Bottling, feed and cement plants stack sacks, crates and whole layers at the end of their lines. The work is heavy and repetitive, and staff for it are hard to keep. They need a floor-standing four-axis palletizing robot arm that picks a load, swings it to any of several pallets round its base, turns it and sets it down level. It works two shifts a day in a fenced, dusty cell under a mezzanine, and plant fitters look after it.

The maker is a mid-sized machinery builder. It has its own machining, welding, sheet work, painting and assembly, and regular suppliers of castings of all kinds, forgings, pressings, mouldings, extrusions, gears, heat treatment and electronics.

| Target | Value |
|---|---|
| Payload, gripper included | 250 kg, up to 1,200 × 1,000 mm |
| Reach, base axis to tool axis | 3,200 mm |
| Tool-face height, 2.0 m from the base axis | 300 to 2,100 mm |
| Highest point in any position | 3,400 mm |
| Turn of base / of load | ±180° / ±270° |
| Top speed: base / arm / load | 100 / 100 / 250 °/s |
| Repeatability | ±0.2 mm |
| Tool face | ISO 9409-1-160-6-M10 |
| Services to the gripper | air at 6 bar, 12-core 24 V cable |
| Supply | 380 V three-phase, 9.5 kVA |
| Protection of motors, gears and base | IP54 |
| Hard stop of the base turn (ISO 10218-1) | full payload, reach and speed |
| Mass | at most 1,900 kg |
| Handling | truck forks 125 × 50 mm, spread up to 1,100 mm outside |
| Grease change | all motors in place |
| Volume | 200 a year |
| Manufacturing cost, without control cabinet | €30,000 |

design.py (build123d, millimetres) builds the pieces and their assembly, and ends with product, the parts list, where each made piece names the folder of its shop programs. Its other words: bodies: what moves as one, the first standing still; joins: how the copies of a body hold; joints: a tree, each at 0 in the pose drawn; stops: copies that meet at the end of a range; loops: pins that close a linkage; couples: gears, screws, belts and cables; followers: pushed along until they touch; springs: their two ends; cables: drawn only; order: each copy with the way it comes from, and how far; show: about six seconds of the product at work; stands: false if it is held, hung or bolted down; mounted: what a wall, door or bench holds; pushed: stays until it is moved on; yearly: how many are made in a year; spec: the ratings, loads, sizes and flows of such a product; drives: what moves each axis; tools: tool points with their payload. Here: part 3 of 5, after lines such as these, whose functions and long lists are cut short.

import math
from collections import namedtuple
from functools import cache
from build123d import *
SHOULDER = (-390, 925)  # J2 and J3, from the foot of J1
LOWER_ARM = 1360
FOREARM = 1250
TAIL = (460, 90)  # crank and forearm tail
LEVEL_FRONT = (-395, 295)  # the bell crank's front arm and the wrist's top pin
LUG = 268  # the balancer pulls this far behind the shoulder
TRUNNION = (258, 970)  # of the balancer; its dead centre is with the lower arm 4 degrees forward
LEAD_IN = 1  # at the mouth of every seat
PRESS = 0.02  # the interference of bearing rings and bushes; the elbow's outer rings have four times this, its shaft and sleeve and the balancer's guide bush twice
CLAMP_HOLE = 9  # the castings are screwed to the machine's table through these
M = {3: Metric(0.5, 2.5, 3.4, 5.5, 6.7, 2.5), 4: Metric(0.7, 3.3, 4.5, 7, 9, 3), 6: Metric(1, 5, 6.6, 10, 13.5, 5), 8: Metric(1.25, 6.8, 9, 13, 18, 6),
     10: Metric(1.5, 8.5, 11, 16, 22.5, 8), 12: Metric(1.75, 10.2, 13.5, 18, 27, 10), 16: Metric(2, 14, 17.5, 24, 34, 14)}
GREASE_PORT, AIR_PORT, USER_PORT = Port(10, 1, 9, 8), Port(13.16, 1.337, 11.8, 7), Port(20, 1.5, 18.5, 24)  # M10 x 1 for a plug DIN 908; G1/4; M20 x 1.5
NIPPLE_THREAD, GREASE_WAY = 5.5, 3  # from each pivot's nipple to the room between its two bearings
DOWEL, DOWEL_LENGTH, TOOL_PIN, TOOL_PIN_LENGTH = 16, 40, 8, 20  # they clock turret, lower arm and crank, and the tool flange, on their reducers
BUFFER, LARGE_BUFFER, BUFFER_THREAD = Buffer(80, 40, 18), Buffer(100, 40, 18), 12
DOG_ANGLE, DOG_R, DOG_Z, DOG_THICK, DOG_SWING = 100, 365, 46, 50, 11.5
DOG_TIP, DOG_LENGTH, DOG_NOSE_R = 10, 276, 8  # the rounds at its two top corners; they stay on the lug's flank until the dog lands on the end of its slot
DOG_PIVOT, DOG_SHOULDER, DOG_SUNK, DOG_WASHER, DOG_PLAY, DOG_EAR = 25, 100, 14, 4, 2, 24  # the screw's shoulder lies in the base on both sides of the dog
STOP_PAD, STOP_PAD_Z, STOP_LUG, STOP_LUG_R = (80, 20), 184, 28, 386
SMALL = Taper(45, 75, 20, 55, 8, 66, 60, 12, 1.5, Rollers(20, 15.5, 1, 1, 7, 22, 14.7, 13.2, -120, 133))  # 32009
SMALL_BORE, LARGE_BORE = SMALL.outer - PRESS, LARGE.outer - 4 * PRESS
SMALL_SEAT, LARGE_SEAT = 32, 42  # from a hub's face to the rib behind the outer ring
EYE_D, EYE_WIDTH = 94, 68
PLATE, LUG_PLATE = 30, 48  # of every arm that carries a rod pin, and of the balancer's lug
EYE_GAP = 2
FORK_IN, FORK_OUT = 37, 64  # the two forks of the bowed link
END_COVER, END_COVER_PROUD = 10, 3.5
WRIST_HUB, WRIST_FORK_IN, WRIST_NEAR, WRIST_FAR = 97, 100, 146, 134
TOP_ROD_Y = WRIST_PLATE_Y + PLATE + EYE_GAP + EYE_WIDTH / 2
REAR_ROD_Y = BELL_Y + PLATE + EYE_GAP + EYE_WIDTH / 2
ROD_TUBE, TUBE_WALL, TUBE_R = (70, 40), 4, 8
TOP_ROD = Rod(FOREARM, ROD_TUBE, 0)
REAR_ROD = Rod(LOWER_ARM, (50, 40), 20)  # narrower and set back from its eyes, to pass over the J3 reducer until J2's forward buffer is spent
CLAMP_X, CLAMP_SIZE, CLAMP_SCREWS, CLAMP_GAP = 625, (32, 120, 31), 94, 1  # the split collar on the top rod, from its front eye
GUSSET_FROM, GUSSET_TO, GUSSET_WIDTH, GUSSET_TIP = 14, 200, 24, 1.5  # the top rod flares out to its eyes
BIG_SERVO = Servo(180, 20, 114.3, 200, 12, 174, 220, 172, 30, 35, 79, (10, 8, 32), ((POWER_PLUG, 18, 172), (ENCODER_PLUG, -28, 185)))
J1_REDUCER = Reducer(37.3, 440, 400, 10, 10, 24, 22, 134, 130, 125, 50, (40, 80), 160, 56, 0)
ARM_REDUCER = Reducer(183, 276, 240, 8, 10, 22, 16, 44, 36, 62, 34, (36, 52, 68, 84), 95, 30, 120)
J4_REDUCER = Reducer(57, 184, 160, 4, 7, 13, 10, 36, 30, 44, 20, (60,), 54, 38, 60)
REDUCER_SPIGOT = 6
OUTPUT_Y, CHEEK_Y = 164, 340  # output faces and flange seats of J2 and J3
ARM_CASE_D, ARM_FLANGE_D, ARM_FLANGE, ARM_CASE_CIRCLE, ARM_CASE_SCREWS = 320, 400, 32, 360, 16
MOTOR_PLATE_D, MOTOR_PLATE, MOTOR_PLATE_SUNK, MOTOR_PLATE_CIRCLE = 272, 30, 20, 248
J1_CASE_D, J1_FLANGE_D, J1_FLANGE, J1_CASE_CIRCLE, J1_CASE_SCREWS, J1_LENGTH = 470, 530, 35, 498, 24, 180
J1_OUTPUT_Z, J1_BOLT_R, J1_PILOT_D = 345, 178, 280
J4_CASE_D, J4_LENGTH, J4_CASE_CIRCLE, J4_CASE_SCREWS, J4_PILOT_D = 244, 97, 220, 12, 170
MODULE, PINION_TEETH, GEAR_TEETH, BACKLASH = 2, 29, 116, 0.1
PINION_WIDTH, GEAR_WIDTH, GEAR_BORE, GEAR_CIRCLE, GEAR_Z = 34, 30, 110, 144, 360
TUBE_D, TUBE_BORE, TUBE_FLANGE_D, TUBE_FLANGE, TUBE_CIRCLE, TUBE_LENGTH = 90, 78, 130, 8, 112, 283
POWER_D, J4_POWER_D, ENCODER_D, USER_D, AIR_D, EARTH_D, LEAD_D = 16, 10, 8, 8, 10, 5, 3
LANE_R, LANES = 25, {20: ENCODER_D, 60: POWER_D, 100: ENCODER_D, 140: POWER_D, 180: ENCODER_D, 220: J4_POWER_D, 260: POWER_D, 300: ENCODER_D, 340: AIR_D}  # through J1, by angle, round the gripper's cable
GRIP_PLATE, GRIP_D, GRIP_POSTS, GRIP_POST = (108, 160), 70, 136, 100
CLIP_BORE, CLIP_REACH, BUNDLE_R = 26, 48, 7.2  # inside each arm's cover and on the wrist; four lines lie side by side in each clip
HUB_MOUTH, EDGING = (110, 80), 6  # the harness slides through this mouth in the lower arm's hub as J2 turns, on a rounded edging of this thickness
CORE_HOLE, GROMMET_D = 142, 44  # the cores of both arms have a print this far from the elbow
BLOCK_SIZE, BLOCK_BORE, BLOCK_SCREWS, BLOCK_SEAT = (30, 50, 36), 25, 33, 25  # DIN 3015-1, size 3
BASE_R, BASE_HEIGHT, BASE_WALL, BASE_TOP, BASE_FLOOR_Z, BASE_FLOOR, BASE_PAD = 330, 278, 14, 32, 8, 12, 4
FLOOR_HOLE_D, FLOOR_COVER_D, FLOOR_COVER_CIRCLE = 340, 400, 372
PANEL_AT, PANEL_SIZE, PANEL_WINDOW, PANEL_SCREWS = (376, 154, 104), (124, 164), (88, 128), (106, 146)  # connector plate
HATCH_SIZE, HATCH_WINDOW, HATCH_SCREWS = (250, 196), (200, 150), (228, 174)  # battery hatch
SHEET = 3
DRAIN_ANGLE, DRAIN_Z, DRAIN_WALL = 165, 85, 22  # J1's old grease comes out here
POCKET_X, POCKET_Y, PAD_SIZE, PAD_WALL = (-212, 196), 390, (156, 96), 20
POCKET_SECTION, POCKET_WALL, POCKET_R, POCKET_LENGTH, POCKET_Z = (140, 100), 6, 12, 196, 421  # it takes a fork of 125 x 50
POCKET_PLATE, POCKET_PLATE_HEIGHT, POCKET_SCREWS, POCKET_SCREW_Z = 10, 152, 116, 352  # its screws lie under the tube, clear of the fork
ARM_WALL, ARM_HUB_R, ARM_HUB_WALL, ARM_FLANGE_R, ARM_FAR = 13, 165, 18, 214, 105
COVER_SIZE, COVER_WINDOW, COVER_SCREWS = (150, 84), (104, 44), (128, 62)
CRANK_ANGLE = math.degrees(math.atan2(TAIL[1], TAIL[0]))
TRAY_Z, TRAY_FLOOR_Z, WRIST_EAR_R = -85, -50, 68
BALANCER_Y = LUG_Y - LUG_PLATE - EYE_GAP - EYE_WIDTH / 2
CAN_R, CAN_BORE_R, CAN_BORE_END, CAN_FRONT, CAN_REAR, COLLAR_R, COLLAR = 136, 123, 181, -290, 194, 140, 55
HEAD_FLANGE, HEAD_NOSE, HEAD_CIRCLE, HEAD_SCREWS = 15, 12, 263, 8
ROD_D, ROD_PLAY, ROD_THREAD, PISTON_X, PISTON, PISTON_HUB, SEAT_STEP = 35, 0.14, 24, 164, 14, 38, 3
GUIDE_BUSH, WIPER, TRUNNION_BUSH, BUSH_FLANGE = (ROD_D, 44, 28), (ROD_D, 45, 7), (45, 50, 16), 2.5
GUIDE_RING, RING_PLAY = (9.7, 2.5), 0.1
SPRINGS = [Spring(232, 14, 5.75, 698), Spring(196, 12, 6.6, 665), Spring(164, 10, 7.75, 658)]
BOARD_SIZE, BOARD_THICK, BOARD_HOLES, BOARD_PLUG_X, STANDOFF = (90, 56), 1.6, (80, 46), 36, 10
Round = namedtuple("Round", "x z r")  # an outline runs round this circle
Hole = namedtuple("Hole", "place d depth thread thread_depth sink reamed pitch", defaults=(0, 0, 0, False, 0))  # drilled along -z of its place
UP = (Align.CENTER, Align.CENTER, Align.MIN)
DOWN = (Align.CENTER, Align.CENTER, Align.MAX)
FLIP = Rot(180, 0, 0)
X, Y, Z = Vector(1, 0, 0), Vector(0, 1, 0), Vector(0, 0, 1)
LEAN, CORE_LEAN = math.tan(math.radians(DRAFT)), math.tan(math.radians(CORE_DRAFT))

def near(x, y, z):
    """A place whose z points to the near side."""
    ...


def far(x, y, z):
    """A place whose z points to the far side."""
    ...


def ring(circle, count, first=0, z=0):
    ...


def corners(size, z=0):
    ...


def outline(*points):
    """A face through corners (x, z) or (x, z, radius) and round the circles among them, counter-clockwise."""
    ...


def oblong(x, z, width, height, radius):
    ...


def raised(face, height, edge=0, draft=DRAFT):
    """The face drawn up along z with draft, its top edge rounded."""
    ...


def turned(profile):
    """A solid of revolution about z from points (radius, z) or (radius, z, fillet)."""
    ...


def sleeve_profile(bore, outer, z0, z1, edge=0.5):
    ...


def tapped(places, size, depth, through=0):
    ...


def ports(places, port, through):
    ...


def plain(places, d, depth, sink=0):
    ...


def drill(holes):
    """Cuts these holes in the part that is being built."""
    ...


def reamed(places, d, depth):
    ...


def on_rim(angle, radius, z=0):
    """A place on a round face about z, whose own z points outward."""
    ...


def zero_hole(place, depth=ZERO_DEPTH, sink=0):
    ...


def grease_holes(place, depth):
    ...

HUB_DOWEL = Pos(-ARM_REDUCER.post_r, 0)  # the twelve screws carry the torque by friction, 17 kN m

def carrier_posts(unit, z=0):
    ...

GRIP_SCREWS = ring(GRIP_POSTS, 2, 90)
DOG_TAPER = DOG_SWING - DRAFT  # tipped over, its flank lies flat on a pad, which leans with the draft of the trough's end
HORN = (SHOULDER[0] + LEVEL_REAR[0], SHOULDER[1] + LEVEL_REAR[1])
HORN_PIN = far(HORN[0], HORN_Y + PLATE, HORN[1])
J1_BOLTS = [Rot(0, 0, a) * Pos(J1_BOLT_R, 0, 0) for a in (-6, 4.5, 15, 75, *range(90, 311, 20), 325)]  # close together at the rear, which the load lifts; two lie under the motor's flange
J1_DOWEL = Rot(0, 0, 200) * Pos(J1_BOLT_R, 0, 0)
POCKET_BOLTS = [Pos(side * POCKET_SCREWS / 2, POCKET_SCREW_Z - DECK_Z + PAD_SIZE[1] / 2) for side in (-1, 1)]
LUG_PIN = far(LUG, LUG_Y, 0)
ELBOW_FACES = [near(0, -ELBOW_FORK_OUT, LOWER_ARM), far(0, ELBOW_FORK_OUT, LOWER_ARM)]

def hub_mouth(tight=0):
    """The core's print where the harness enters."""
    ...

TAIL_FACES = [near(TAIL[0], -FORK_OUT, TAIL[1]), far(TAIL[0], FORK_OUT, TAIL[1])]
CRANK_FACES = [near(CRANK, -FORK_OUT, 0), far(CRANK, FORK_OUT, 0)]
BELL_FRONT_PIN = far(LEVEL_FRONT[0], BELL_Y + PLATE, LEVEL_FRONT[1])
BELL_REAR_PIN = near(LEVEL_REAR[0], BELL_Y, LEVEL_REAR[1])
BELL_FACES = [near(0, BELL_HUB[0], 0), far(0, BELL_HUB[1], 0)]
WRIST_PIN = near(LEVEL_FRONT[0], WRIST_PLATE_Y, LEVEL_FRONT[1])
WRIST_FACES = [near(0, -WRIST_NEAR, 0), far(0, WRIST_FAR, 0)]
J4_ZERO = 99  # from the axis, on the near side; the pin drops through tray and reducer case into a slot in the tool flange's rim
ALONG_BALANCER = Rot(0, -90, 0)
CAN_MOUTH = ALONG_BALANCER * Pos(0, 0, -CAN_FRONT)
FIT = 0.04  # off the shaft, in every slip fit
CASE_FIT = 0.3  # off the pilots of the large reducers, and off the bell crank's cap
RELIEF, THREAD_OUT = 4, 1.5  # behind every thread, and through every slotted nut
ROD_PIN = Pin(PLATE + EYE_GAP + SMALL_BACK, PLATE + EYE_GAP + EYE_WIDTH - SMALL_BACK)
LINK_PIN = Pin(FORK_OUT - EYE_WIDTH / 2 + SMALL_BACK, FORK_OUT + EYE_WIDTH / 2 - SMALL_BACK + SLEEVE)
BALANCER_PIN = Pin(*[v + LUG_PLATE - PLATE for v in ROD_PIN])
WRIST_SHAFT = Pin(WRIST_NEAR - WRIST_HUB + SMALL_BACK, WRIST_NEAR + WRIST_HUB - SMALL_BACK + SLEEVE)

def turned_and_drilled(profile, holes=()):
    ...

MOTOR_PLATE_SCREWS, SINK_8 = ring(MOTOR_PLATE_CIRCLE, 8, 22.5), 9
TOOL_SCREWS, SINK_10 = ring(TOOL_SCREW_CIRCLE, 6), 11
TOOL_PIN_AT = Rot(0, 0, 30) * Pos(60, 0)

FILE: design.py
def toothed(teeth):
    """A spur gear's outline: 20 degree involutes, one tooth on +x."""
    pitch = MODULE * teeth / 2
    base, tip, root = pitch * math.cos(math.radians(20)), pitch + MODULE, pitch - 1.25 * MODULE

    def half_angle(r):
        roll = math.acos(min(base / r, 1))
        return math.degrees((math.pi * MODULE / 2 - BACKLASH) / (2 * pitch) + math.tan(math.radians(20)) - math.radians(20) - math.tan(roll) + roll)

    def polar(r, angle):
        return Vector(r, 0).rotate(Axis.Z, angle)

    low, step = max(base, root + 0.3 * MODULE), 360 / teeth
    foot = half_angle(low) + math.degrees(0.2 * MODULE / root)
    with BuildLine() as tooth:
        Line(polar(root, -foot), polar(low, -half_angle(low)))
        ThreePointArc(*[polar(r, -half_angle(r)) for r in (low, pitch, tip)])
        Line(polar(tip, -half_angle(tip)), polar(tip, half_angle(tip)))
        ThreePointArc(*[polar(r, half_angle(r)) for r in (tip, pitch, low)])
        Polyline(polar(low, half_angle(low)), polar(root, foot), polar(root, step - foot))
    return Face(Wire([edge.rotate(Axis.Z, k * step) for k in range(teeth) for edge in tooth.edges()]))


GEAR_HOLES = plain(ring(GEAR_CIRCLE, 8, z=GEAR_WIDTH), M[8].clear, GEAR_WIDTH)
KEYWAY_DEPTH = 3.3  # DIN 6885


def make_centre_gear():
    with BuildPart() as part:
        extrude(toothed(GEAR_TEETH), GEAR_WIDTH, dir=(0, 0, 1))
        add(turned([(0, 0), (GEAR_BORE / 2 + 1, 0), (GEAR_BORE / 2, 1), (GEAR_BORE / 2, GEAR_WIDTH), (0, GEAR_WIDTH)]), mode=Mode.SUBTRACT)
        drill(GEAR_HOLES)
    return part.part


def keyed_bore(servo, z0, z1):
    with Locations((0, 0, z0)):
        Cylinder(servo.shaft_d / 2, z1 - z0, align=UP, mode=Mode.SUBTRACT)
        Box(servo.shaft_d / 2 + KEYWAY_DEPTH, servo.key[0], z1 - z0, align=(Align.MIN, Align.CENTER, Align.MIN), mode=Mode.SUBTRACT)


def make_pinion():
    with BuildPart() as part:
        extrude(toothed(PINION_TEETH), PINION_WIDTH, dir=(0, 0, 1))
        keyed_bore(BIG_SERVO, 0, PINION_WIDTH)
    return part.part


END_WASHER = 8
# Its recess clears the motor's shaft, so that it presses on the pinion
END_WASHER_PROFILE = [(M[12].clear / 2, 0.5), (18, 0.5), (18, 0), (24, 0), (24, END_WASHER - 1), (23, END_WASHER), (M[12].sink / 2, END_WASHER),
                      (M[12].clear / 2, END_WASHER - (M[12].sink - M[12].clear) / 2)]


def make_end_washer():
    return turned_and_drilled(END_WASHER_PROFILE)


# ---- Rods
EYE_PROFILE = [(SMALL_BORE / 2 + 1, -EYE_WIDTH / 2), (EYE_D / 2 - 1.5, -EYE_WIDTH / 2), (EYE_D / 2, 1.5 - EYE_WIDTH / 2), (EYE_D / 2, EYE_WIDTH / 2 - 1.5), (EYE_D / 2 - 1.5, EYE_WIDTH / 2),
               (SMALL_BORE / 2 + 1, EYE_WIDTH / 2), (SMALL_BORE / 2, EYE_WIDTH / 2 - 1), (SMALL_BORE / 2, EYE_WIDTH / 2 - SMALL_SEAT), (SMALL.rib / 2, EYE_WIDTH / 2 - SMALL_SEAT),
               (SMALL.rib / 2, SMALL_SEAT - EYE_WIDTH / 2), (SMALL_BORE / 2, SMALL_SEAT - EYE_WIDTH / 2), (SMALL_BORE / 2, 1 - EYE_WIDTH / 2)]
EYE_NIPPLE = on_rim(90, EYE_D / 2)
EYE_HOLES = grease_holes(EYE_NIPPLE, 16)


def make_rod_eye():
    return turned_and_drilled(EYE_PROFILE, EYE_HOLES)


def cope_start(width):
    """Where a rod of this width ends, from the middle of its eye."""
    return math.floor(math.sqrt((EYE_D / 2) ** 2 - (width / 2) ** 2)) + 2


def rod_start(rod):
    return cope_start(rod.section[0] + 2 * rod.offset)


def vent(rod):
    """It lets the air out while the eyes are welded"""
    return Hole(Pos(120, rod.offset, rod.section[1] / 2), 5, TUBE_WALL + 1)


def rod_tube(rod):
    """Along x from one eye's middle to the other's; the pins lie along z."""
    start, section = rod_start(rod), rod.section
    with BuildPart() as part:
        with BuildSketch(Plane.YZ.offset(start)), Locations((rod.offset, 0)):
            RectangleRounded(*section, TUBE_R)
            RectangleRounded(section[0] - 2 * TUBE_WALL, section[1] - 2 * TUBE_WALL, TUBE_R - TUBE_WALL, mode=Mode.SUBTRACT)
        extrude(amount=rod.centres - 2 * start)
        with Locations((0, 0), (rod.centres, 0)):
            Cylinder(EYE_D / 2, EYE_WIDTH, mode=Mode.SUBTRACT)
        drill([vent(rod)])
    return part.part


def make_top_rod():
    return rod_tube(TOP_ROD)


def make_rear_rod():
    return rod_tube(REAR_ROD)


def gusset_corners():
    """Clockwise about the middle of its eye; from the last to the first it lies on the eye."""
    r, edge = EYE_D / 2, ROD_TUBE[0] / 2
    high = math.sqrt(r ** 2 - GUSSET_FROM ** 2)
    return [(GUSSET_FROM, high), (GUSSET_FROM, high + GUSSET_TIP), (GUSSET_TO, edge + GUSSET_TIP), (GUSSET_TO, edge), (math.sqrt(r ** 2 - edge ** 2), edge)]


def make_rod_gusset():
    points = gusset_corners()
    with BuildPart() as part:
        with BuildSketch():
            with BuildLine():
                Polyline(*points)
                RadiusArc(points[0], points[-1], EYE_D / 2)
            make_face()
        extrude(amount=GUSSET_WIDTH / 2, both=True)
    return part.part


CLAMP_CORNER, CLAMP_NOTCH = 12, (ROD_TUBE[0] + 0.4, (ROD_TUBE[1] - CLAMP_GAP) / 2)
CLAMP_HOLES = [*plain([Pos(0, CLAMP_SCREWS / 2, CLAMP_SIZE[2])], M[8].clear, CLAMP_SIZE[2]), *tapped([Pos(0, -CLAMP_SCREWS / 2, CLAMP_SIZE[2])], 8, 0, through=CLAMP_SIZE[2])]
CLAMP_SINKS = plain([Pos(0, CLAMP_SCREWS / 2, CLAMP_SIZE[2])], 15, SINK_8)


def make_clamp_half():
    with BuildPart() as part:
        with BuildSketch():
            RectangleRounded(*CLAMP_SIZE[:2], CLAMP_CORNER)
        extrude(amount=CLAMP_SIZE[2])
        Box(CLAMP_SIZE[0], *CLAMP_NOTCH, align=UP, mode=Mode.SUBTRACT)
        drill(CLAMP_HOLES + CLAMP_SINKS)
    return part.part


# ---- Balancer
HEAD_SPIGOT, HEAD_HUB, GUIDE_BORE = 5, 23, GUIDE_BUSH[1] - 2 * PRESS


def spring_steps(z, way):
    """The stepped seats, from the outer spring's inward: each step centres one spring and carries the next."""
    return [(s.outer / 2 - s.wire - 1, z + way * SEAT_STEP * (k + up)) for k, s in enumerate(SPRINGS) for up in (0, 1)]


HEAD_FRONT, BUSH_END, GREASE_ROOM_R = HEAD_FLANGE + HEAD_NOSE, GUIDE_BUSH[2] - HEAD_HUB, 20  # the grease lies between bush and wiper
WIPER_BORE, WIPER_SEAT = WIPER[1] - 2 * PRESS, HEAD_FRONT - WIPER[2]
HEAD_PROFILE = [(GUIDE_BORE / 2, 1 - HEAD_HUB), (GUIDE_BORE / 2 + 1, -HEAD_HUB), (30, -HEAD_HUB), (30, -HEAD_SPIGOT - 3 * SEAT_STEP), *spring_steps(-HEAD_SPIGOT, -1)[::-1], (CAN_BORE_R - 1, -HEAD_SPIGOT),
                (CAN_BORE_R - 0.05, 1 - HEAD_SPIGOT), (CAN_BORE_R - 0.05, 0), (COLLAR_R, 0), (COLLAR_R, HEAD_FLANGE - 1), (COLLAR_R - 1, HEAD_FLANGE), (116, HEAD_FLANGE), (96, HEAD_FRONT),
                (WIPER_BORE / 2 + 1, HEAD_FRONT), (WIPER_BORE / 2, HEAD_FRONT - 1), (WIPER_BORE / 2, WIPER_SEAT), (GREASE_ROOM_R, WIPER_SEAT), (GREASE_ROOM_R, BUSH_END), (GUIDE_BORE / 2, BUSH_END)]
HEAD_NIPPLE, HEAD_WAY = Pos(-40, 0, HEAD_FRONT), Pos(2 - GREASE_ROOM_R, 0, 14) * Rot(0, 65, 0)  # under the rod; the slanting way is drilled through the wiper's seat
HEAD_HOLES = [*plain(ring(HEAD_CIRCLE, HEAD_SCREWS, 22.5, HEAD_FLANGE), M[8].clear, HEAD_FLANGE), Hole(HEAD_NIPPLE, M[6].core, HEAD_FRONT, 6, 7), Hole(HEAD_WAY, GREASE_WAY, 24)]


def make_balancer_head():
    return turned_and_drilled(HEAD_PROFILE, HEAD_HOLES)


PISTON_R, PISTON_WEB = CAN_BORE_R - 1, 18  # the web lies between the rod's shoulder and its nut
RING_R = CAN_BORE_R - RING_PLAY - GUIDE_RING[1]
RING_GROOVE = [-PISTON / 2 + side * (GUIDE_RING[0] / 2 + RING_PLAY) for side in (-1, 1)]
PISTON_PROFILE = [(ROD_THREAD / 2 + 0.05, PISTON_HUB - PISTON_WEB), (28, PISTON_HUB - PISTON_WEB), (28, -PISTON), (PISTON_R - 1, -PISTON), (PISTON_R, 1 - PISTON),
                  (PISTON_R, RING_GROOVE[0]), *[(RING_R, z) for z in RING_GROOVE], (PISTON_R, RING_GROOVE[1]), (PISTON_R, 0),
                  *spring_steps(0, 1), (46, 3 * SEAT_STEP), (40, PISTON_HUB), (ROD_THREAD / 2 + 0.05, PISTON_HUB)]
PISTON_VENTS = plain(ring(117, 6, z=3 * SEAT_STEP), 20, PISTON + 3 * SEAT_STEP)


def make_spring_flange():
    return turned_and_drilled(PISTON_PROFILE, PISTON_VENTS)


# z = 0 in the middle of its eye, -z toward the barrel
BALANCER_SPAN = (TRUNNION[0] - SHOULDER[0] - LUG, TRUNNION[1] - SHOULDER[1])
ROD_EYE_X = -math.hypot(*BALANCER_SPAN)
ROD_SHOULDER = ROD_EYE_X - PISTON_X + PISTON_HUB
ROD_NUT = ROD_SHOULDER - PISTON_WEB
ROD_END, ROD_PITCH = ROD_NUT - 31, 3
ROD_RELIEF_D = ROD_THREAD - 4
ROD_PROFILE = [(0, ROD_END), (ROD_THREAD / 2 - ROD_PITCH, ROD_END), (ROD_THREAD / 2, ROD_END + ROD_PITCH), (ROD_THREAD / 2, ROD_NUT + 2), (ROD_RELIEF_D / 2, ROD_NUT + 2),
               (ROD_RELIEF_D / 2, ROD_NUT + 2 + RELIEF), (ROD_THREAD / 2, ROD_NUT + 2 + RELIEF), (ROD_THREAD / 2, ROD_SHOULDER), (ROD_D / 2 - 1.5, ROD_SHOULDER),
               ((ROD_D - ROD_PLAY) / 2, ROD_SHOULDER + 4), ((ROD_D - ROD_PLAY) / 2, 2 - cope_start(ROD_D)), (0, 2 - cope_start(ROD_D))]


def make_balancer_rod():
    with BuildPart() as part:
        revolve(Plane.XZ * outline(*ROD_PROFILE), Axis.Z)
        Cylinder(EYE_D / 2, EYE_WIDTH, rotation=(90, 0, 0), mode=Mode.SUBTRACT)
    return part.part


def spring_length(k):
    return PISTON_X - CAN_FRONT - HEAD_SPIGOT - 2 * SEAT_STEP * k


def tube(bore, outer, z0, z1):
    return turned([(bore / 2, z0), (outer / 2, z0), (outer / 2, z1), (bore / 2, z1)])


def spring(k):
    return tube(SPRINGS[k].outer - 2 * SPRINGS[k].wire, SPRINGS[k].outer, 0, spring_length(k))


def make_outer_spring():
    return spring(0)


def make_middle_spring():
    return spring(1)


def make_inner_spring():
    return spring(2)


# ======== Sheet covers and the board

Sheet = namedtuple("Sheet", "size radius holes")  # holes: (x, y, diameter)
PANEL_PORTS = {"power": (0, 25, 63), "encoder": (-21, -40, 32), "air": (20, -51, 16), "user": (27, -24, USER_PORT.d)}
BOARD_AT, BATTERY_AT, BATTERY_SCREWS, STANDOFF_D = (-42, 24), (52, 24), 72, 4.2
BOARD_POSTS = [(BOARD_AT[0] + p.position.X, BOARD_AT[1] + p.position.Y) for p in corners(BOARD_HOLES)]
BATTERY_POSTS = [(BATTERY_AT[0], BATTERY_AT[1] + side * BATTERY_SCREWS / 2) for side in (-1, 1)]


def screw_holes(places):
    return [(p.position.X, p.position.Y, M[6].clear) for p in places]


ARM_COVER_SHEET = Sheet(COVER_SIZE, 12, screw_holes([*corners(COVER_SCREWS), Pos(0, 0)]))
GRIP_SHEET = Sheet(GRIP_PLATE, 30, [*screw_holes(GRIP_SCREWS), (0, 0, GRIP_D)])
PANEL_SHEET = Sheet(PANEL_SIZE, 8, screw_holes(corners(PANEL_SCREWS)) + [(x, y, d + 0.5) for x, y, d in PANEL_PORTS.values()])
HATCH_SHEET = Sheet(HATCH_SIZE, 10, screw_holes(corners(HATCH_SCREWS)) + [(x, y, STANDOFF_D) for x, y in BOARD_POSTS + BATTERY_POSTS])
FLOOR_SHEET = Sheet((FLOOR_COVER_D, FLOOR_COVER_D), FLOOR_COVER_D / 2, screw_holes(ring(FLOOR_COVER_CIRCLE, 6)))
POCKET_PLATE_AT = Pos(0, (POCKET_PLATE_HEIGHT - PAD_SIZE[1]) / 2)
POCKET_SHEET = Sheet((POCKET_LENGTH, POCKET_PLATE_HEIGHT), 6, [(*tuple(p.position - POCKET_PLATE_AT.position)[:2], M[16].clear) for p in POCKET_BOLTS])
BOARD_SHEET = Sheet(BOARD_SIZE, 3, [(p.position.X, p.position.Y, 3.2) for p in corners(BOARD_HOLES)])


def flat(sheet, thickness=SHEET):
    with BuildPart() as part:
        with BuildSketch():
            Circle(sheet.radius) if 2 * sheet.radius == sheet.size[0] else RectangleRounded(*sheet.size, sheet.radius)
            for x, y, d in sheet.holes:
                with Locations((x, y)):
                    Circle(d / 2, mode=Mode.SUBTRACT)
        extrude(amount=thickness)
    return part.part


def make_arm_cover():
    return flat(ARM_COVER_SHEET)


def make_connector_plate():
    return flat(PANEL_SHEET)


def make_battery_hatch():
    return flat(HATCH_SHEET)


def make_floor_cover():
    return flat(FLOOR_SHEET)


def make_harness_plate():
    return flat(GRIP_SHEET)


def make_encoder_board():
    return flat(BOARD_SHEET, BOARD_THICK)


def make_pocket_plate():
    return flat(POCKET_SHEET, POCKET_PLATE)


def make_fork_pocket():
    """Along x, z = 0 on its plate."""
    with BuildPart() as part:
        with BuildSketch(Plane.YZ), Locations((0, POCKET_SECTION[0] / 2)):
            RectangleRounded(*POCKET_SECTION[::-1], POCKET_R)
            RectangleRounded(*[v - 2 * POCKET_WALL for v in POCKET_SECTION[::-1]], POCKET_R - POCKET_WALL, mode=Mode.SUBTRACT)
        extrude(amount=POCKET_LENGTH / 2, both=True)
    return part.part


# The turret's lug tips the dog over to one pad or the other, so that J1 has more than a whole turn between its stops
DOG_HUB_R, DOG_WAIST = 32, 130
DOG_HALF = DOG_TIP + DOG_NOSE_R / math.cos(math.radians(DOG_TAPER)) + (DOG_LENGTH - DOG_WAIST) * math.tan(math.radians(DOG_TAPER))
DOG_FACE = outline(Round(0, 0, DOG_HUB_R), (DOG_HALF, DOG_WAIST), Round(DOG_TIP, DOG_LENGTH, DOG_NOSE_R), Round(-DOG_TIP, DOG_LENGTH, DOG_NOSE_R), (-DOG_HALF, DOG_WAIST))
DOG_HOLES = reamed([Pos(0, 0, DOG_THICK)], DOG_PIVOT, DOG_THICK)


def make_stop_dog():
    with BuildPart() as part:
        extrude(DOG_FACE, DOG_THICK, dir=(0, 0, 1))
        drill(DOG_HOLES)
    return part.part


# ======== Bought: servo motors

def octagon(flats):
    with BuildSketch() as sketch:
        RegularPolygon(flats / 2, 8, major_radius=False, rotation=22.5)
        fillet(sketch.vertices(), 4)
    return sketch.face()


def servo_rooms(s):
    """Bore of the frame, and where winding, rear shield and brake end."""
    return s.flats - 18, round(0.68 * s.length), round(0.68 * s.length) + 20, s.length - 8


def servo_bearing_size(s):
    return s.shaft_d + 5, 2 * s.shaft_d + 10, 14


def servo_sockets(s):
    """Power and encoder; z of each place points along its plug."""
    return [Pos((s.flats + plug.socket) / 2, y, z - plug.socket / 2) * FLIP for plug, y, z in s.sockets]


def seal_groove(bore, cord, z, way):
    """For an O-ring in a face at z; way points into the metal."""
    add(tube(bore, bore + 2.8 * cord, *sorted((z, z + way * 0.78 * cord))), mode=Mode.SUBTRACT)


def servo_ring(s):
    return (130, 3) if s is BIG_SERVO else (116, 2)


def servo_frame(s):
    bore, winding, shield, brake = servo_rooms(s)
    journal, bearing, width = servo_bearing_size(s)
    with BuildPart() as part:
        extrude(oblong(0, 0, s.square, s.square, 14), s.flange)
        extrude(octagon(s.flats), s.length)
        Cylinder((s.spigot - FIT) / 2, 4, align=DOWN)
        for plug, y, z in s.sockets:
            with Locations(((s.flats + plug.socket) / 2 - 3, y, z)):
                Box(plug.socket + 6, plug.socket, plug.socket)
        add(turned([(0, -4), (journal / 2 + 1, -4), (journal / 2 + 1, 6), (bearing / 2, 6), (bearing / 2, 6 + width), (bore / 2, 6 + width), (bore / 2, winding), (bearing / 2, winding),
                    (bearing / 2, winding + width), (journal / 2 + 1, winding + width), (journal / 2 + 1, shield), (bore / 2, shield), (bore / 2, brake), (8, brake), (8, s.length), (0, s.length)]), mode=Mode.SUBTRACT)
        seal_groove(*servo_ring(s), 0, 1)
        drill(plain(ring(s.circle, 4, 45, s.flange), M[s.screw].clear, s.flange))
        drill([Hole(p, plug.thread, 10) for p, (plug, _, _) in zip(servo_sockets(s), s.sockets)])
    return part.part


def rotor_d(s):
    return round(0.62 * s.flats)


def end_screw(s):
    return 12 if s is BIG_SERVO else 6


def servo_rotor(s):
    bore, winding, shield, brake = servo_rooms(s)
    journal, _, width = servo_bearing_size(s)
    r, j, core = (s.shaft_d - 0.01) / 2, journal / 2, rotor_d(s) / 2
    with BuildPart() as part:
        add(turned([(0, -s.shaft), (r - 1, -s.shaft), (r, 1 - s.shaft), (r, PINION_WIDTH - s.shaft), (j, PINION_WIDTH - s.shaft), (j, 6 + width), (j + 3, 6 + width), (j + 3, 36), (core, 36), (core, winding - 14),
                    (j + 3, winding - 14), (j + 3, winding), (j, winding), (j, shield + 2), (bore / 2 - 14, shield + 2), (bore / 2 - 14, shield + 7), (j, shield + 7), (j, brake - 2), (6, brake - 2), (6, s.length + 12), (0, s.length + 12)]))
        with BuildSketch(Plane.YZ.offset(s.shaft_d / 2 + KEYWAY_DEPTH - 0.3 - s.key[1])), Locations((0, PINION_WIDTH / 2 - s.shaft)):
            SlotOverall(s.key[2], s.key[0], rotation=90)
        extrude(amount=s.key[1], mode=Mode.SUBTRACT)
        drill([Hole(Pos(0, 0, -s.shaft) * FLIP, end_screw(s), 26)])
    return part.part


def servo_winding(s):
    bore, winding, _, _ = servo_rooms(s)
    inner, outer = rotor_d(s) / 2 + 3, bore / 2 - 3  # of the end turns
    return turned([(inner, 24, 2), (outer, 24, 2), (outer, 36), (bore / 2, 36), (bore / 2, winding - 14), (outer, winding - 14), (outer, winding - 2, 2),
                   (inner, winding - 2, 2), (inner, winding - 14), (rotor_d(s) / 2 + 0.8, winding - 14), (rotor_d(s) / 2 + 0.8, 36), (inner, 36)])


def servo_brake(s):
    bore, _, shield, brake = servo_rooms(s)
    inside = servo_bearing_size(s)[0] / 2 + 3
    return turned([(bore / 2 - 12, shield), (bore / 2 - 2, shield), (bore / 2 - 2, brake - 2), (inside, brake - 2), (inside, shield + 7.3), (bore / 2 - 12, shield + 7.3)])


def servo_bearing(s):
    journal, outer, width = servo_bearing_size(s)
    return turned(sleeve_profile(journal + 0.04, outer, 0, width, 1))


def servo_bearing_places(s):
    return [Pos(0, 0, 6), Pos(0, 0, servo_rooms(s)[1])]


def servo_encoder(s):
    return turned([(6.2, s.length), (30, s.length), (30, s.length + 18, 2), (0, s.length + 18), (0, s.length + 13), (6.2, s.length + 13)])


def servo_cap(s):
    with BuildPart() as part:
        add(Pos(0, 0, s.length) * raised(octagon(s.cap_flats), s.cap - 4, 2, 2))
        add(turned([(0, s.length), (0.35 * s.cap_flats, s.length), (0.35 * s.cap_flats, s.length + s.cap + 2, 2), (0, s.length + s.cap + 2)]))
        extrude(Plane.XY.offset(s.length) * octagon(s.cap_flats - 10), s.cap - 7, mode=Mode.SUBTRACT)
    return part.part


def shaft_key(s):
    with BuildPart() as part:
        with BuildSketch(Plane.YZ.offset(s.shaft_d / 2 + KEYWAY_DEPTH - 0.3 - s.key[1])), Locations((0, PINION_WIDTH / 2 - s.shaft)):
            SlotOverall(s.key[2], s.key[0], rotation=90)
        extrude(amount=s.key[1])
    return part.part


def motor_plug(plug):
    r = plug.d / 2
    return turned([(0, -10), (plug.thread / 2, -10), (plug.thread / 2, 0), (r, 0), (r, 16), (r - 2, 18), (r - 2, plug.length - 8), (r - 4, plug.length), (0, plug.length)])



def reducer_stack(u):
    """Where the first main bearing, the two discs and the second bearing start; the back of the carrier."""
    first = u.nose + u.seal + 2
    disc = first + u.race + 2
    second = disc + 2 * (u.disc + 2)
    return first, disc, disc + u.disc + 2, second, second + u.race + 2


def case_inside(u, end):
    """The case's bore, from its far end back to the output."""
    first, _, _, second, _ = reducer_stack(u)
    r = u.bore / 2
    return [(r, end), (r, second), (r - 4, second), (r - 4, first + u.race), (r, first + u.race), (r, u.nose)]


def crank_places(u):
    return ring(2 * u.crank_r, 3, 60)


def spur_width(u):
    return u.race - 4


def carrier(u):
    first, _, _, second, back = reducer_stack(u)
    with BuildPart() as part:
        add([tube(u.hollow, u.journal, 0, first + u.race), tube(u.hollow, u.journal, second, back)])
        with Locations(*carrier_posts(u)):
            Cylinder(u.post_d / 2, back, align=UP)
        if u.spigot:
            add(turned([(0, -REDUCER_SPIGOT), (u.spigot / 2 - 1, -REDUCER_SPIGOT), ((u.spigot - FIT) / 2, 1 - REDUCER_SPIGOT), ((u.spigot - FIT) / 2, 4), (0, 4)]))
        with Locations(*[p * Pos(0, 0, first) for p in crank_places(u)]):
            Cylinder(u.crank_d / 2, back, align=UP, mode=Mode.SUBTRACT)
    return part.part


def cycloid_disc(u):
    with BuildPart() as part:
        with BuildSketch():
            Circle(u.bore / 2 - 5)
            Circle(u.hollow / 2, mode=Mode.SUBTRACT)
            with Locations(*carrier_posts(u)):
                Circle(u.post_d / 2 + 3, mode=Mode.SUBTRACT)
            with Locations(*crank_places(u)):
                Circle(u.crank_d / 2 + 4, mode=Mode.SUBTRACT)
        extrude(amount=u.disc)
    return part.part


def crankshaft(u):
    """With its two eccentrics and its spur gear."""
    first, disc, _, second, back = reducer_stack(u)
    r, spur = u.crank_d / 2, u.crank_r - u.input_d / 2 - 0.5
    return turned([(0, first), (r, first), (r, disc), (r + 4, disc), (r + 4, second - 2), (r, second - 2), (r, back + 3), (spur, back + 3), (spur, back + 3 + spur_width(u)), (0, back + 3 + spur_width(u))])


def main_bearing(u):
    return turned(sleeve_profile(u.journal + 0.04, u.bore, 0, u.race, 1.5))


def lip_seal(shaft, outer, width, grip=0.02):
    """Air side at z = 0; the lip is drawn by grip into its shaft."""
    a, b = shaft / 2, outer / 2
    return turned([(a + 2, 0), (b - 0.5, 0), (b, 0.5), (b, width), (b - 2, width), (b - 2, 2), (a + 3.5, 2), (a + 3, width - 1), (a + 1, width - 1), (a - grip, 0.7 * width), (a + 1.5, 2)])


ARM_FLANGE_Z = CHEEK_Y - OUTPUT_Y
ARM_PLATE_Z = ARM_FLANGE_Z + ARM_FLANGE - MOTOR_PLATE_SUNK
ARM_MOTOR_Z = ARM_PLATE_Z + MOTOR_PLATE
ARM_CASE_SEATS = ring(ARM_CASE_CIRCLE, ARM_CASE_SCREWS, 11.25, ARM_FLANGE_Z + ARM_FLANGE - SINK_8)
J1_SEAT_Z = J1_OUTPUT_Z - BASE_HEIGHT
J4_MOTOR_Z = J4_LENGTH + TRAY_FLOOR_Z - TRAY_Z
J4_CASE_SEATS = [p * FLIP for p in ring(J4_CASE_CIRCLE, J4_CASE_SCREWS, 15, J4_REDUCER.nose)]
O_RINGS = {"J1 case": (474, 2), "J1 carrier": (384, 2), "Cable tube": (94, 2), "Arm case": (326, 3), "Motor plate": (226, 2), "Outer hub": (222, 3), "Inner hub": (140, 3), "J4 case": (175, 3)}
# Each reducer is filled high up at its motor's end and drained low down at its other end, so that new grease drives the old through gears, discs and both main bearings
J1_DRAIN = Rot(0, 0, -DRAIN_ANGLE) * Pos(190, 0, J1_LENGTH)  # a hose leads from it to a plug in the base's side
ARM_DRAIN, GALLERY_D = Pos(151, 0, ARM_FLANGE_Z + ARM_FLANGE), 7  # a gallery under the bore leads to it from behind the output seal
J4_PORTS = [on_rim(angle, J4_CASE_D / 2 - 1, z) for angle, z in ((180, 78), (60, 16))]


def make_arm_reducer_case():
    u, back, r = ARM_REDUCER, ARM_FLANGE_Z + ARM_FLANGE, (ARM_CASE_D - CASE_FIT) / 2
    with BuildPart() as part:
        add(turned([(r - 1, u.nose), (r, u.nose + 1), (r, ARM_FLANGE_Z), (ARM_FLANGE_D / 2, ARM_FLANGE_Z), (ARM_FLANGE_D / 2, back, 4), (MOTOR_PLATE_D / 2 + 8, back), (MOTOR_PLATE_D / 2, back - 4),
                    (MOTOR_PLATE_D / 2, ARM_PLATE_Z), (110, ARM_PLATE_Z), (110, ARM_PLATE_Z - 24), *case_inside(u, ARM_PLATE_Z - 24)]))
        seal_groove(*O_RINGS["Arm case"], ARM_FLANGE_Z, 1)
        seal_groove(*O_RINGS["Motor plate"], ARM_PLATE_Z, -1)
        drill(plain(ARM_CASE_SEATS, M[12].clear, ARM_FLANGE - SINK_8) + plain([p * Pos(0, 0, SINK_8) for p in ARM_CASE_SEATS], 21, SINK_8))
        drill(plain([p * Pos(0, 0, ARM_PLATE_Z) for p in MOTOR_PLATE_SCREWS], 8, 18))
        sump = u.nose + u.seal
        drill(ports([ARM_DRAIN], GREASE_PORT, 12) + plain([ARM_DRAIN], GALLERY_D, back - sump))
        with Locations((ARM_DRAIN.position.X, 0, sump)):
            Box(20, 2 * GALLERY_D, GALLERY_D, align=(Align.MAX, Align.CENTER, Align.MIN), mode=Mode.SUBTRACT)
    return part.part


def make_arm_reducer_carrier():
    back = reducer_stack(ARM_REDUCER)[-1]
    with BuildPart() as part:
        add(carrier(ARM_REDUCER))
        for name in ("Outer hub", "Inner hub"):
            seal_groove(*O_RINGS[name], 0, 1)
        drill(plain(carrier_posts(ARM_REDUCER, back), M[16].clear, back) + plain([HUB_DOWEL * FLIP], DOWEL, DOWEL_LENGTH / 2))
    return part.part


def input_gear(u, servo, motor_z):
    start, tip = reducer_stack(u)[-1] + 2, motor_z - servo.shaft
    hub = max(tip - 5, start + spur_width(u) + 3)
    outer, end = servo.shaft_d / 2 + 8, tip + PINION_WIDTH - 1
    with BuildPart() as part:
        add(turned([(M[end_screw(servo)].clear / 2, start), (u.input_d / 2, start), (u.input_d / 2, hub), (outer, hub), (outer, end), (M[end_screw(servo)].clear / 2, end)]))
        keyed_bore(servo, tip, end)
    return part.part


J1_TAPPED = [FLIP * p for p in J1_BOLTS]
J1_GEAR_SEAT = J1_OUTPUT_Z - GEAR_Z


def make_j1_reducer_case():
    u, r = J1_REDUCER, (J1_CASE_D - CASE_FIT) / 2
    with BuildPart() as part:
        add(turned([(r, u.nose), (r, J1_SEAT_Z - J1_FLANGE), (J1_FLANGE_D / 2, J1_SEAT_Z - J1_FLANGE), (J1_FLANGE_D / 2, J1_SEAT_Z), (r, J1_SEAT_Z), (r, J1_LENGTH - 6), (r - 6, J1_LENGTH),
                    (TUBE_D / 2, J1_LENGTH), (TUBE_D / 2, J1_LENGTH - 20), (80, J1_LENGTH - 20), (80, J1_LENGTH - 12), *case_inside(u, J1_LENGTH - 12)]))
        seal_groove(*O_RINGS["J1 case"], J1_SEAT_Z, -1)
        seal_groove(*O_RINGS["Cable tube"], J1_LENGTH, -1)
        drill(ports([J1_DRAIN], GREASE_PORT, 13))
        drill(plain(ring(J1_CASE_CIRCLE, J1_CASE_SCREWS, z=J1_SEAT_Z), M[12].clear, J1_FLANGE) + plain(ring(TUBE_CIRCLE, 4, 45, J1_LENGTH), 6, 15))
    return part.part


def make_j1_reducer_carrier():
    with BuildPart() as part:
        add(carrier(J1_REDUCER))
        add(turned([(J1_PILOT_D / 2 - 12, 0), (J1_PILOT_D / 2 - 12, -4), (J1_PILOT_D / 2 - 1, -4), ((J1_PILOT_D - FIT) / 2, -3), ((J1_PILOT_D - FIT) / 2, 0)]))
        seal_groove(*O_RINGS["J1 carrier"], 0, 1)
        drill(plain(J1_TAPPED, 16, 31) + plain([FLIP * J1_DOWEL], DOWEL, DOWEL_LENGTH / 2))
    return part.part


def make_j1_reducer_input():
    u = J1_REDUCER
    with BuildPart() as part:
        add(turned([(TUBE_D / 2 + 3, J1_GEAR_SEAT - 10), (GEAR_BORE / 2 - 1, J1_GEAR_SEAT - 10), ((GEAR_BORE - FIT) / 2, J1_GEAR_SEAT - 9), ((GEAR_BORE - FIT) / 2, J1_GEAR_SEAT), (85, J1_GEAR_SEAT), (85, -1),
                    (u.hollow / 2 - 0.05, -1), (u.hollow / 2 - 0.05, 12), (u.input_d / 2, 12), (u.input_d / 2, reducer_stack(u)[-1] + 26), (TUBE_D / 2 + 3, reducer_stack(u)[-1] + 26)]))
        drill(plain(ring(GEAR_CIRCLE, 8, z=-1), 8, -J1_GEAR_SEAT - 1))
    return part.part


def make_j4_reducer_case():
    u = J4_REDUCER
    with BuildPart() as part:
        add(turned([(J4_CASE_D / 2, u.nose, 3), (J4_CASE_D / 2, J4_LENGTH), ((J4_PILOT_D - FIT) / 2, J4_LENGTH), ((J4_PILOT_D - FIT) / 2, J4_LENGTH + 4), (J4_PILOT_D / 2 - 1, J4_LENGTH + 5),
                    (50, J4_LENGTH + 5), (50, J4_LENGTH - 10), *case_inside(u, J4_LENGTH - 10)]))
        seal_groove(*O_RINGS["J4 case"], J4_LENGTH, -1)
        drill(plain([p * Pos(0, 0, 2) for p in J4_PORTS], 16, 2) + ports(J4_PORTS, GREASE_PORT, 31))
        drill(plain(J4_CASE_SEATS, M[8].clear, J4_LENGTH) + [zero_hole(Pos(0, -J4_ZERO, J4_LENGTH), J4_LENGTH)])
    return part.part


def make_j4_reducer_carrier():
    with BuildPart() as part:
        add(carrier(J4_REDUCER))
        drill(plain([FLIP * p for p in TOOL_SCREWS], 10, 19) + plain([FLIP * TOOL_PIN_AT], TOOL_PIN, TOOL_PIN_LENGTH / 2))
    return part.part


# ======== Bought: bearings, seals and fasteners

def taper_cup(b):
    """z = 0 on the outer ring's back."""
    t = b.rollers
    slope = math.tan(math.radians(t.angle))
    with BuildPart() as part:
        Cylinder(b.outer / 2, t.cup, align=UP)
        fillet(part.edges().filter_by(GeomType.CIRCLE).sort_by(Axis.Z)[0], t.cup_r)
        Cone(0.04 - t.apex * slope, 0.04 + (t.cup - t.apex) * slope, t.cup, align=UP, mode=Mode.SUBTRACT)
    return part.part

def taper_cone(b):
    """Inner ring, rollers and cage."""
    t = b.rollers
    half = math.radians(t.angle - t.lean)  # the roller's own taper
    slope, long = math.tan(math.radians(t.lean) - half), 0.68 * t.cone
    low, high = b.width - 0.87 * t.cone, b.width - 0.19 * t.cone  # the raceway lies between two ribs
    r_low, r_high = (low - t.apex) * slope + 0.05, (high - t.apex) * slope + 0.05
    cage, flare = (b.bore + b.outer) / 4 + 0.2 * t.d, 0.41 * t.cone * math.tan(math.radians(t.lean))
    with BuildPart() as part:
        with Locations((0, 0, (low + high) / 2)):
            Cone(cage - flare, cage + flare, 0.82 * t.cone)
            Cone(cage - flare - 0.12 * t.d, cage + flare - 0.12 * t.d, 0.82 * t.cone, mode=Mode.SUBTRACT)
        with Locations(*[p * Rot(0, t.lean, 0) * Pos(0, 0, t.reach) for p in ring(0, t.count, z=t.apex)]):
            Cone((t.reach - long / 2) * math.tan(half), (t.reach + long / 2) * math.tan(half), long)
        with BuildSketch(Plane.XZ):
            Polygon((b.bore / 2, b.width - t.cone), (r_low + 0.12 * t.d, b.width - t.cone), (r_low + 0.12 * t.d, low), (r_low, low), (r_high, high),
                    (r_high + 0.35 * t.d, high), (r_high + 0.35 * t.d, b.width), (b.bore / 2, b.width), align=None)
        revolve(axis=Axis.Z)
        fillet(part.edges().filter_by(GeomType.CIRCLE).group_by(Axis.Z)[-1].sort_by(SortBy.RADIUS)[0], t.cone_r)
    return part.part


def bearing_ring(size, inner):
    bore, outer, width = size
    middle = (bore + outer) / 4
    return turned(sleeve_profile(bore, 2 * middle - 0.05, 0, width) if inner else sleeve_profile(2 * middle, outer, 0, width))


def slotted_nut(b):
    with BuildPart() as part:
        add(turned([(b.bore / 2, 0), (b.nut / 2 - 4, 0), (b.nut / 2, 2.5), (b.nut / 2, b.nut_width), (b.bore / 2, b.nut_width)]))
        with PolarLocations(b.nut / 2, 4):
            Box(5, 6, 2 * b.nut_width, mode=Mode.SUBTRACT)
    return part.part


def make_end_cover():
    """Air side at z = 0."""
    r = SMALL.outer / 2
    return turned([(0, 0), (r - 0.5, 0), (r, 0.5), (r, END_COVER), (r - 2, END_COVER), (r - 2, 1), (0, 1)])


def reducer_seal(u):
    return lip_seal(u.journal, u.bore, u.seal, 1.5)


def make_rod_wiper():
    """Its lip stands 3 out of its case."""
    rod, outer, width = (ROD_D - ROD_PLAY) / 2, WIPER[1] / 2, WIPER[2]
    return turned([(rod + 1.5, 0), (outer - 0.5, 0), (outer, 0.5), (outer, width), (rod + 2.5, width), (rod + 1, width + 3), (rod - 0.02, width + 3), (rod + 1.5, width - 2)])


def make_trunnion_bush():
    bore, outer, length = TRUNNION_BUSH
    return turned([(bore / 2, BUSH_FLANGE - length), (outer / 2, BUSH_FLANGE - length), (outer / 2, 0), (outer / 2 + 5, 0), (outer / 2 + 5, BUSH_FLANGE), (bore / 2, BUSH_FLANGE)])


def o_ring(bore, cord):
    with BuildPart() as part:
        Torus((bore + cord) / 2, cord / 2)
    return part.part


def screw(size, length, head="cap"):
    m, r = M[size], size / 2
    top = {"cap": size, "sunk": 0, "button": 0.55 * size}[head]
    heads = {"cap": [(r, 0), (m.head / 2, 0), (m.head / 2, 0.9 * size), (m.head / 2 - 0.1 * size, top)],
             "sunk": [(r, -0.62 * size), (1.12 * size, 0)], "button": [(r, 0), (0.875 * size, 0), (0.85 * size, 0.2 * size), (0.45 * size, top)]}
    with BuildPart() as part:
        add(turned([(0, -length), (r - 0.6, -length), (r, 0.6 - length), *heads[head], (0, top)]))
        with BuildSketch(Plane.XY.offset(top)):
            RegularPolygon((m.key if head == "cap" else 0.65 * size) / 2, 6, major_radius=False)
        extrude(amount=-(0.55 if head == "cap" else 0.35) * size, mode=Mode.SUBTRACT)
    return part.part


def hex_nut(bore, flats, height):
    with BuildPart() as part:
        with BuildSketch():
            RegularPolygon(flats / 2, 6, major_radius=False)
            Circle(bore / 2, mode=Mode.SUBTRACT)
        extrude(amount=height)
    return part.part


def make_grease_plug():
    with BuildPart() as part:
        add(turned([(0, -GREASE_PORT.length), (GREASE_PORT.d / 2, -GREASE_PORT.length), (GREASE_PORT.d / 2, 0), (7, 0), (7, 3), (0, 3)]))
        with BuildSketch(Plane.XY.offset(3)):
            RegularPolygon(2.5, 6, major_radius=False)
        extrude(amount=-5, mode=Mode.SUBTRACT)
    return part.part


def buffer(b):
    return turned([(0, -b.stud), (BUFFER_THREAD / 2, -b.stud), (BUFFER_THREAD / 2, 0), (b.d / 2, 0), (b.d / 2, b.height, 4), (0, b.height)])


PAD_THREAD = 12


def make_stop_pad():
    return turned([(0, PAD_THREAD), (BUFFER_THREAD / 2, PAD_THREAD), (BUFFER_THREAD / 2, 0), (STOP_PAD[0] / 2, 0), (STOP_PAD[0] / 2, STOP_PAD[1], 4), (0, STOP_PAD[1])])


def dowel(d, length):
    r, edge = d / 2, d / 10
    return turned([(0, 0), (r - edge, 0), (r, edge), (r, length - edge), (r - edge, length), (0, length)])


def set_screw(size, length):
    with BuildPart() as part:
        add(turned([(0, -length), (size / 2 - 0.6, -length), (size / 2, 0.6 - length), (size / 2, 0), (0, 0)]))
        with BuildSketch():
            RegularPolygon(size / 4, 6, major_radius=False)
        extrude(amount=-0.4 * length, mode=Mode.SUBTRACT)
    return part.part


DOG_SCREW_THREAD = 27


def make_dog_screw():
    """z = 0 at the end of its shoulder."""
    r = (DOG_PIVOT - 0.08) / 2
    with BuildPart() as part:
        add(turned([(0, -DOG_SCREW_THREAD), (10, -DOG_SCREW_THREAD), (10, 0), (r, 0), (r, DOG_SHOULDER), (18, DOG_SHOULDER), (18, DOG_SHOULDER + 16, 1), (0, DOG_SHOULDER + 16)]))
        with BuildSketch(Plane.XY.offset(DOG_SHOULDER + 16)):
            RegularPolygon(6, 6, major_radius=False)
        extrude(amount=-10, mode=Mode.SUBTRACT)
    return part.part


def make_grease_nipple():
    with BuildPart() as part:
        Cylinder(3, NIPPLE_THREAD, align=DOWN)
        chamfer(part.edges().group_by(Axis.Z)[0], 0.6)
        with BuildSketch():
            RegularPolygon(3.5, 6, major_radius=False, rotation=30)
        extrude(amount=3)
        add(turned([(0, 3), (3, 3), (2.45, 4.4), (2.45, 5.8), (3.25, 6.8), (3.25, 7.9), (1.6, 10.5), (0, 10.5)]))
        with Locations((0, 0, 10.5)):
            Cylinder(1, 1, mode=Mode.SUBTRACT)
            with Locations((0, 0, -0.9)):
                Sphere(0.9)  # the ball that closes it
        with Locations((0, 0, -NIPPLE_THREAD)):
            Cylinder(1.25, NIPPLE_THREAD + 3, align=UP, mode=Mode.SUBTRACT)
    return part.part


def make_flush_plug():
    r = CLAMP_HOLE / 2
    return turned([(0, -6), (r - 0.3, -6), (r + 0.3, -4.5), (r + 0.3, -0.2), (0, -0.2)])


def make_grommet():
    r = GROMMET_D / 2
    return turned([(r - 4, -12), (r, -12), (r + 1, -9), (r + 1, 0), (r + 5, 0), (r + 5, 4, 2), (r - 4, 4, 2)])


def make_mouth_edging():
    """About the shoulder: a U profile all round the rim of the hub's mouth"""
    (width, depth), inside, tight = HUB_MOUTH, ARM_HUB_R - ARM_HUB_WALL, 0.3
    across, length = near(0, 2 * EDGING, 0), depth + 4 * EDGING
    rim = across * turned([(inside, 0), (ARM_HUB_R, 0), (ARM_HUB_R - length * LEAN, length), (inside, length)]) - hub_mouth(tight)
    with BuildPart() as part:
        add(across * tube(2 * (inside - EDGING), 2 * (ARM_HUB_R + EDGING), 0, length))
        for grown, mode in ((2 * EDGING, Mode.INTERSECT), (-2 * EDGING, Mode.SUBTRACT)):
            extrude(oblong(0, -depth / 2, width + grown, depth + grown, EDGING), 2 * ARM_HUB_R, dir=-Z, mode=mode)
        fillet([e for f in faces() for opening in f.inner_wires() for e in opening.edges() if e in edges(Select.LAST)], EDGING)
        add(rim, mode=Mode.SUBTRACT)
    return part.part


def make_core_plug():
    r = GROMMET_D / 2
    return turned([(0, 0), (r - 3, 0), (r - 3, -10), (r, -10), (r + 1, -7), (r + 1, 0), (r + 4, 0), (r + 4, 2, 1), (0, 2)])


def make_harness_block():
    """Both halves, with the cables along x."""
    screws = ring(BLOCK_SCREWS, 2, 90, BLOCK_SIZE[2])
    with BuildPart() as part:
        extrude(oblong(0, 0, *BLOCK_SIZE[:2], 3), BLOCK_SIZE[2])
        with Locations(Pos(0, 0, BLOCK_SIZE[2] / 2) * Rot(0, 90, 0)):
            Cylinder(BLOCK_BORE / 2, BLOCK_SIZE[0], mode=Mode.SUBTRACT)
        drill(plain(screws, M[6].clear, BLOCK_SIZE[2]) + plain(screws, M[6].head + 1, BLOCK_SIZE[2] - BLOCK_SEAT))
    return part.part


def make_harness_bush():
    """z = 0 on the underside of its plate."""
    r = GRIP_D / 2
    with BuildPart() as part:
        add(turned([(0, -3), (r, -3), (r + 1.5, 0), (r + 0.3, 0), (r + 0.3, SHEET), (r + 4, SHEET), (r + 4, SHEET + 7, 2), (0, SHEET + 7)]))
        drill([Hole(Rot(0, 0, lane) * Pos(LANE_R, 0, SHEET + 7), d, SHEET + 10) for lane, d in LANES.items()] + [Hole(Pos(0, 0, SHEET + 7), USER_D, SHEET + 10)])
    return part.part


def make_harness_post():
    with BuildPart() as part:
        add([hex_nut(6, 10, GRIP_POST), turned([(0, -10), (3, -10), (3, GRIP_POST - 14), (0, GRIP_POST - 14)])])
    return part.part


def make_harness_clip():
    """It hangs below z = 0, with the cables along x."""
    with BuildPart() as part:
        Cylinder(6, CLIP_REACH, align=DOWN)
        with Locations(Pos(0, 0, -CLIP_REACH) * Rot(0, 90, 0)):
            Cylinder(CLIP_BORE / 2 + 3, 14)
            Cylinder(CLIP_BORE / 2, 14, mode=Mode.SUBTRACT)
        drill(plain([Pos(0, 0)], 6, 12))
    return part.part


def make_earth_terminal():
    with BuildPart() as part:
        with BuildSketch():
            Circle(6)
            Rectangle(13, 4.8, align=(Align.MIN, Align.CENTER))
            Circle(3.2, mode=Mode.SUBTRACT)
        extrude(amount=1)
        with BuildSketch(Plane.YZ.offset(12.2)), Locations((0, 2.85)):
            Circle(2.8)
            Circle(1.8, mode=Mode.SUBTRACT)
        extrude(amount=6.2)
    return part.part


def bulkhead(d, length, bore=0):
    """A panel socket or union, z = 0 on the plate's outer face."""
    return turned([(bore / 2, -24), (d / 2, -24), (d / 2, 0), (d / 2 + 4, 0), (d / 2 + 4, 4), (d / 2, 4), (d / 2, length), (d / 2 - 3, length), (d / 2 - 3, 6), (bore / 2, 6)])


AIR_BORE, AIR_FITTING = 7.5, 24


def push_in_fitting(port, bore):
    r = port.d / 2
    with BuildPart() as part:
        add(turned([(bore / 2, -port.length), (r, -port.length), (r, 0), (8.4, 0), (8.4, AIR_FITTING - 3), (7, AIR_FITTING - 3), (7, AIR_FITTING),
                    (AIR_D / 2 + 0.1, AIR_FITTING), (AIR_D / 2 + 0.1, 3), (bore / 2, 3)]))
        add(hex_nut(AIR_PORT.d, 17, 5.5))
    return part.part


def make_rod_nut():
    with BuildPart() as part:
        add([hex_nut(ROD_THREAD, 36, 21.5), turned([(ROD_THREAD / 2, 21.5), (17, 21.5), (14.4, 28.7), (ROD_THREAD / 2, 28.7)])])
    return part.part


CELL_D, CELL_LENGTH = 26.2, 50  # IEC size C


def make_battery_pack():
    with BuildPart() as part:
        extrude(oblong(0, 0, CELL_D + 6, BATTERY_SCREWS + 12, 4), 2)
        Box(CELL_D + 4, CELL_LENGTH + 8, CELL_D - 4, align=UP)
        with Locations(near(0, 0, 2 + CELL_D / 2)):
            Cylinder(CELL_D / 2, CELL_LENGTH)
        drill(plain([Pos(0, side * BATTERY_SCREWS / 2, 2) for side in (-1, 1)], M[3].clear, 2))
    return part.part


# ======== Where everything stands

ORIGIN = Location()
AT_SHOULDER = Pos(SHOULDER[0], 0, SHOULDER[1])
AT_ELBOW = AT_SHOULDER * Pos(0, 0, LOWER_ARM)
AT_WRIST = AT_ELBOW * Pos(-FOREARM, 0, 0)
AT_CRANK = AT_SHOULDER * Rot(0, -CRANK_ANGLE, 0)
AT_LINK = AT_SHOULDER * Pos(TAIL[0], 0, TAIL[1])
AT_BALANCER = Pos(TRUNNION[0], BALANCER_Y, TRUNNION[1]) * Rot(0, -math.degrees(math.atan2(*BALANCER_SPAN[::-1])), 0)
AT_TOP_ROD = AT_WRIST * far(LEVEL_FRONT[0], TOP_ROD_Y, LEVEL_FRONT[1])
AT_REAR_ROD = far(HORN[0], REAR_ROD_Y, HORN[1]) * Rot(0, 0, -90)
AT_HEAD = AT_BALANCER * CAN_MOUTH
AT_PISTON = AT_BALANCER * ALONG_BALANCER * Pos(0, 0, -PISTON_X)
AT_BALANCER_ROD = AT_BALANCER * ALONG_BALANCER * Pos(0, 0, -ROD_EYE_X)
CLAMP_HALVES = [AT_TOP_ROD * Pos(CLAMP_X, 0, 0) * turn * Pos(0, 0, CLAMP_GAP / 2) for turn in (ORIGIN, FLIP)]
GUSSETS = [AT_TOP_ROD * end * turn for end in (ORIGIN, Pos(FOREARM, 0) * Rot(0, 0, 180)) for turn in (ORIGIN, FLIP)]

# Each pivot: the underside of its pin's head, how far from there the hub lies, the hub's width, and the bodies of pin and hub
Pivot = namedtuple("Pivot", "place hub width pin_body hub_body")
ROD_PIVOTS = [Pivot(place, PLATE + EYE_GAP, EYE_WIDTH, a, b) for place, a, b in (
    (HORN_PIN, "turret", "rear rod"), (AT_ELBOW * BELL_REAR_PIN, "bell crank", "rear rod"), (AT_ELBOW * BELL_FRONT_PIN, "bell crank", "top rod"),
    (AT_WRIST * WRIST_PIN, "wrist", "top rod"))] + [Pivot(AT_SHOULDER * LUG_PIN, LUG_PLATE + EYE_GAP, EYE_WIDTH, "lower arm", "balancer rod")]
FORK_PIVOTS = [Pivot(AT_CRANK * CRANK_FACES[0], FORK_OUT - EYE_WIDTH / 2, EYE_WIDTH, "crank", "bowed link"),
               Pivot(AT_ELBOW * TAIL_FACES[0], FORK_OUT - EYE_WIDTH / 2, EYE_WIDTH, "forearm", "bowed link"),
               Pivot(AT_WRIST * WRIST_FACES[0], WRIST_NEAR - WRIST_HUB, 2 * WRIST_HUB, "wrist", "forearm")]
PIVOTS = ROD_PIVOTS + FORK_PIVOTS
PINS = [ROD_PIN] * 4 + [BALANCER_PIN, LINK_PIN, LINK_PIN, WRIST_SHAFT]
NUT_CAPS = [AT_CRANK * CRANK_FACES[1], AT_ELBOW * TAIL_FACES[1], AT_WRIST * WRIST_FACES[1]]
ELBOW = AT_SHOULDER * ELBOW_FACES[0]
BELL_CAP_AT = AT_ELBOW * BELL_FACES[1]


def hub_faces(p):
    """Both faces of a pivot's hub, z outward."""
    return [p.place * Pos(0, 0, -p.hub), p.place * Pos(0, 0, -p.hub - p.width) * FLIP]


SMALL_BEARINGS = [face * Pos(0, 0, -SMALL_SEAT) for p in PIVOTS for face in hub_faces(p)]
SMALL_SEALS = [face * Pos(0, 0, -LEAD_IN - SMALL.seal) for face in [hub_faces(p)[0] for p in PIVOTS] + [hub_faces(p)[1] for p in FORK_PIVOTS]]  # lips outward, to let old grease out
SPACERS = [hub_faces(p)[0] * Pos(0, 0, -SMALL_SEAT) * FLIP for p in PIVOTS]
EYES = [p.place * Pos(0, 0, -p.hub - p.width / 2) * Rot(0, 0, turn) for p, turn in zip(ROD_PIVOTS, (90, 90, 0, 180, 180))]  # each nipple stands across its rod
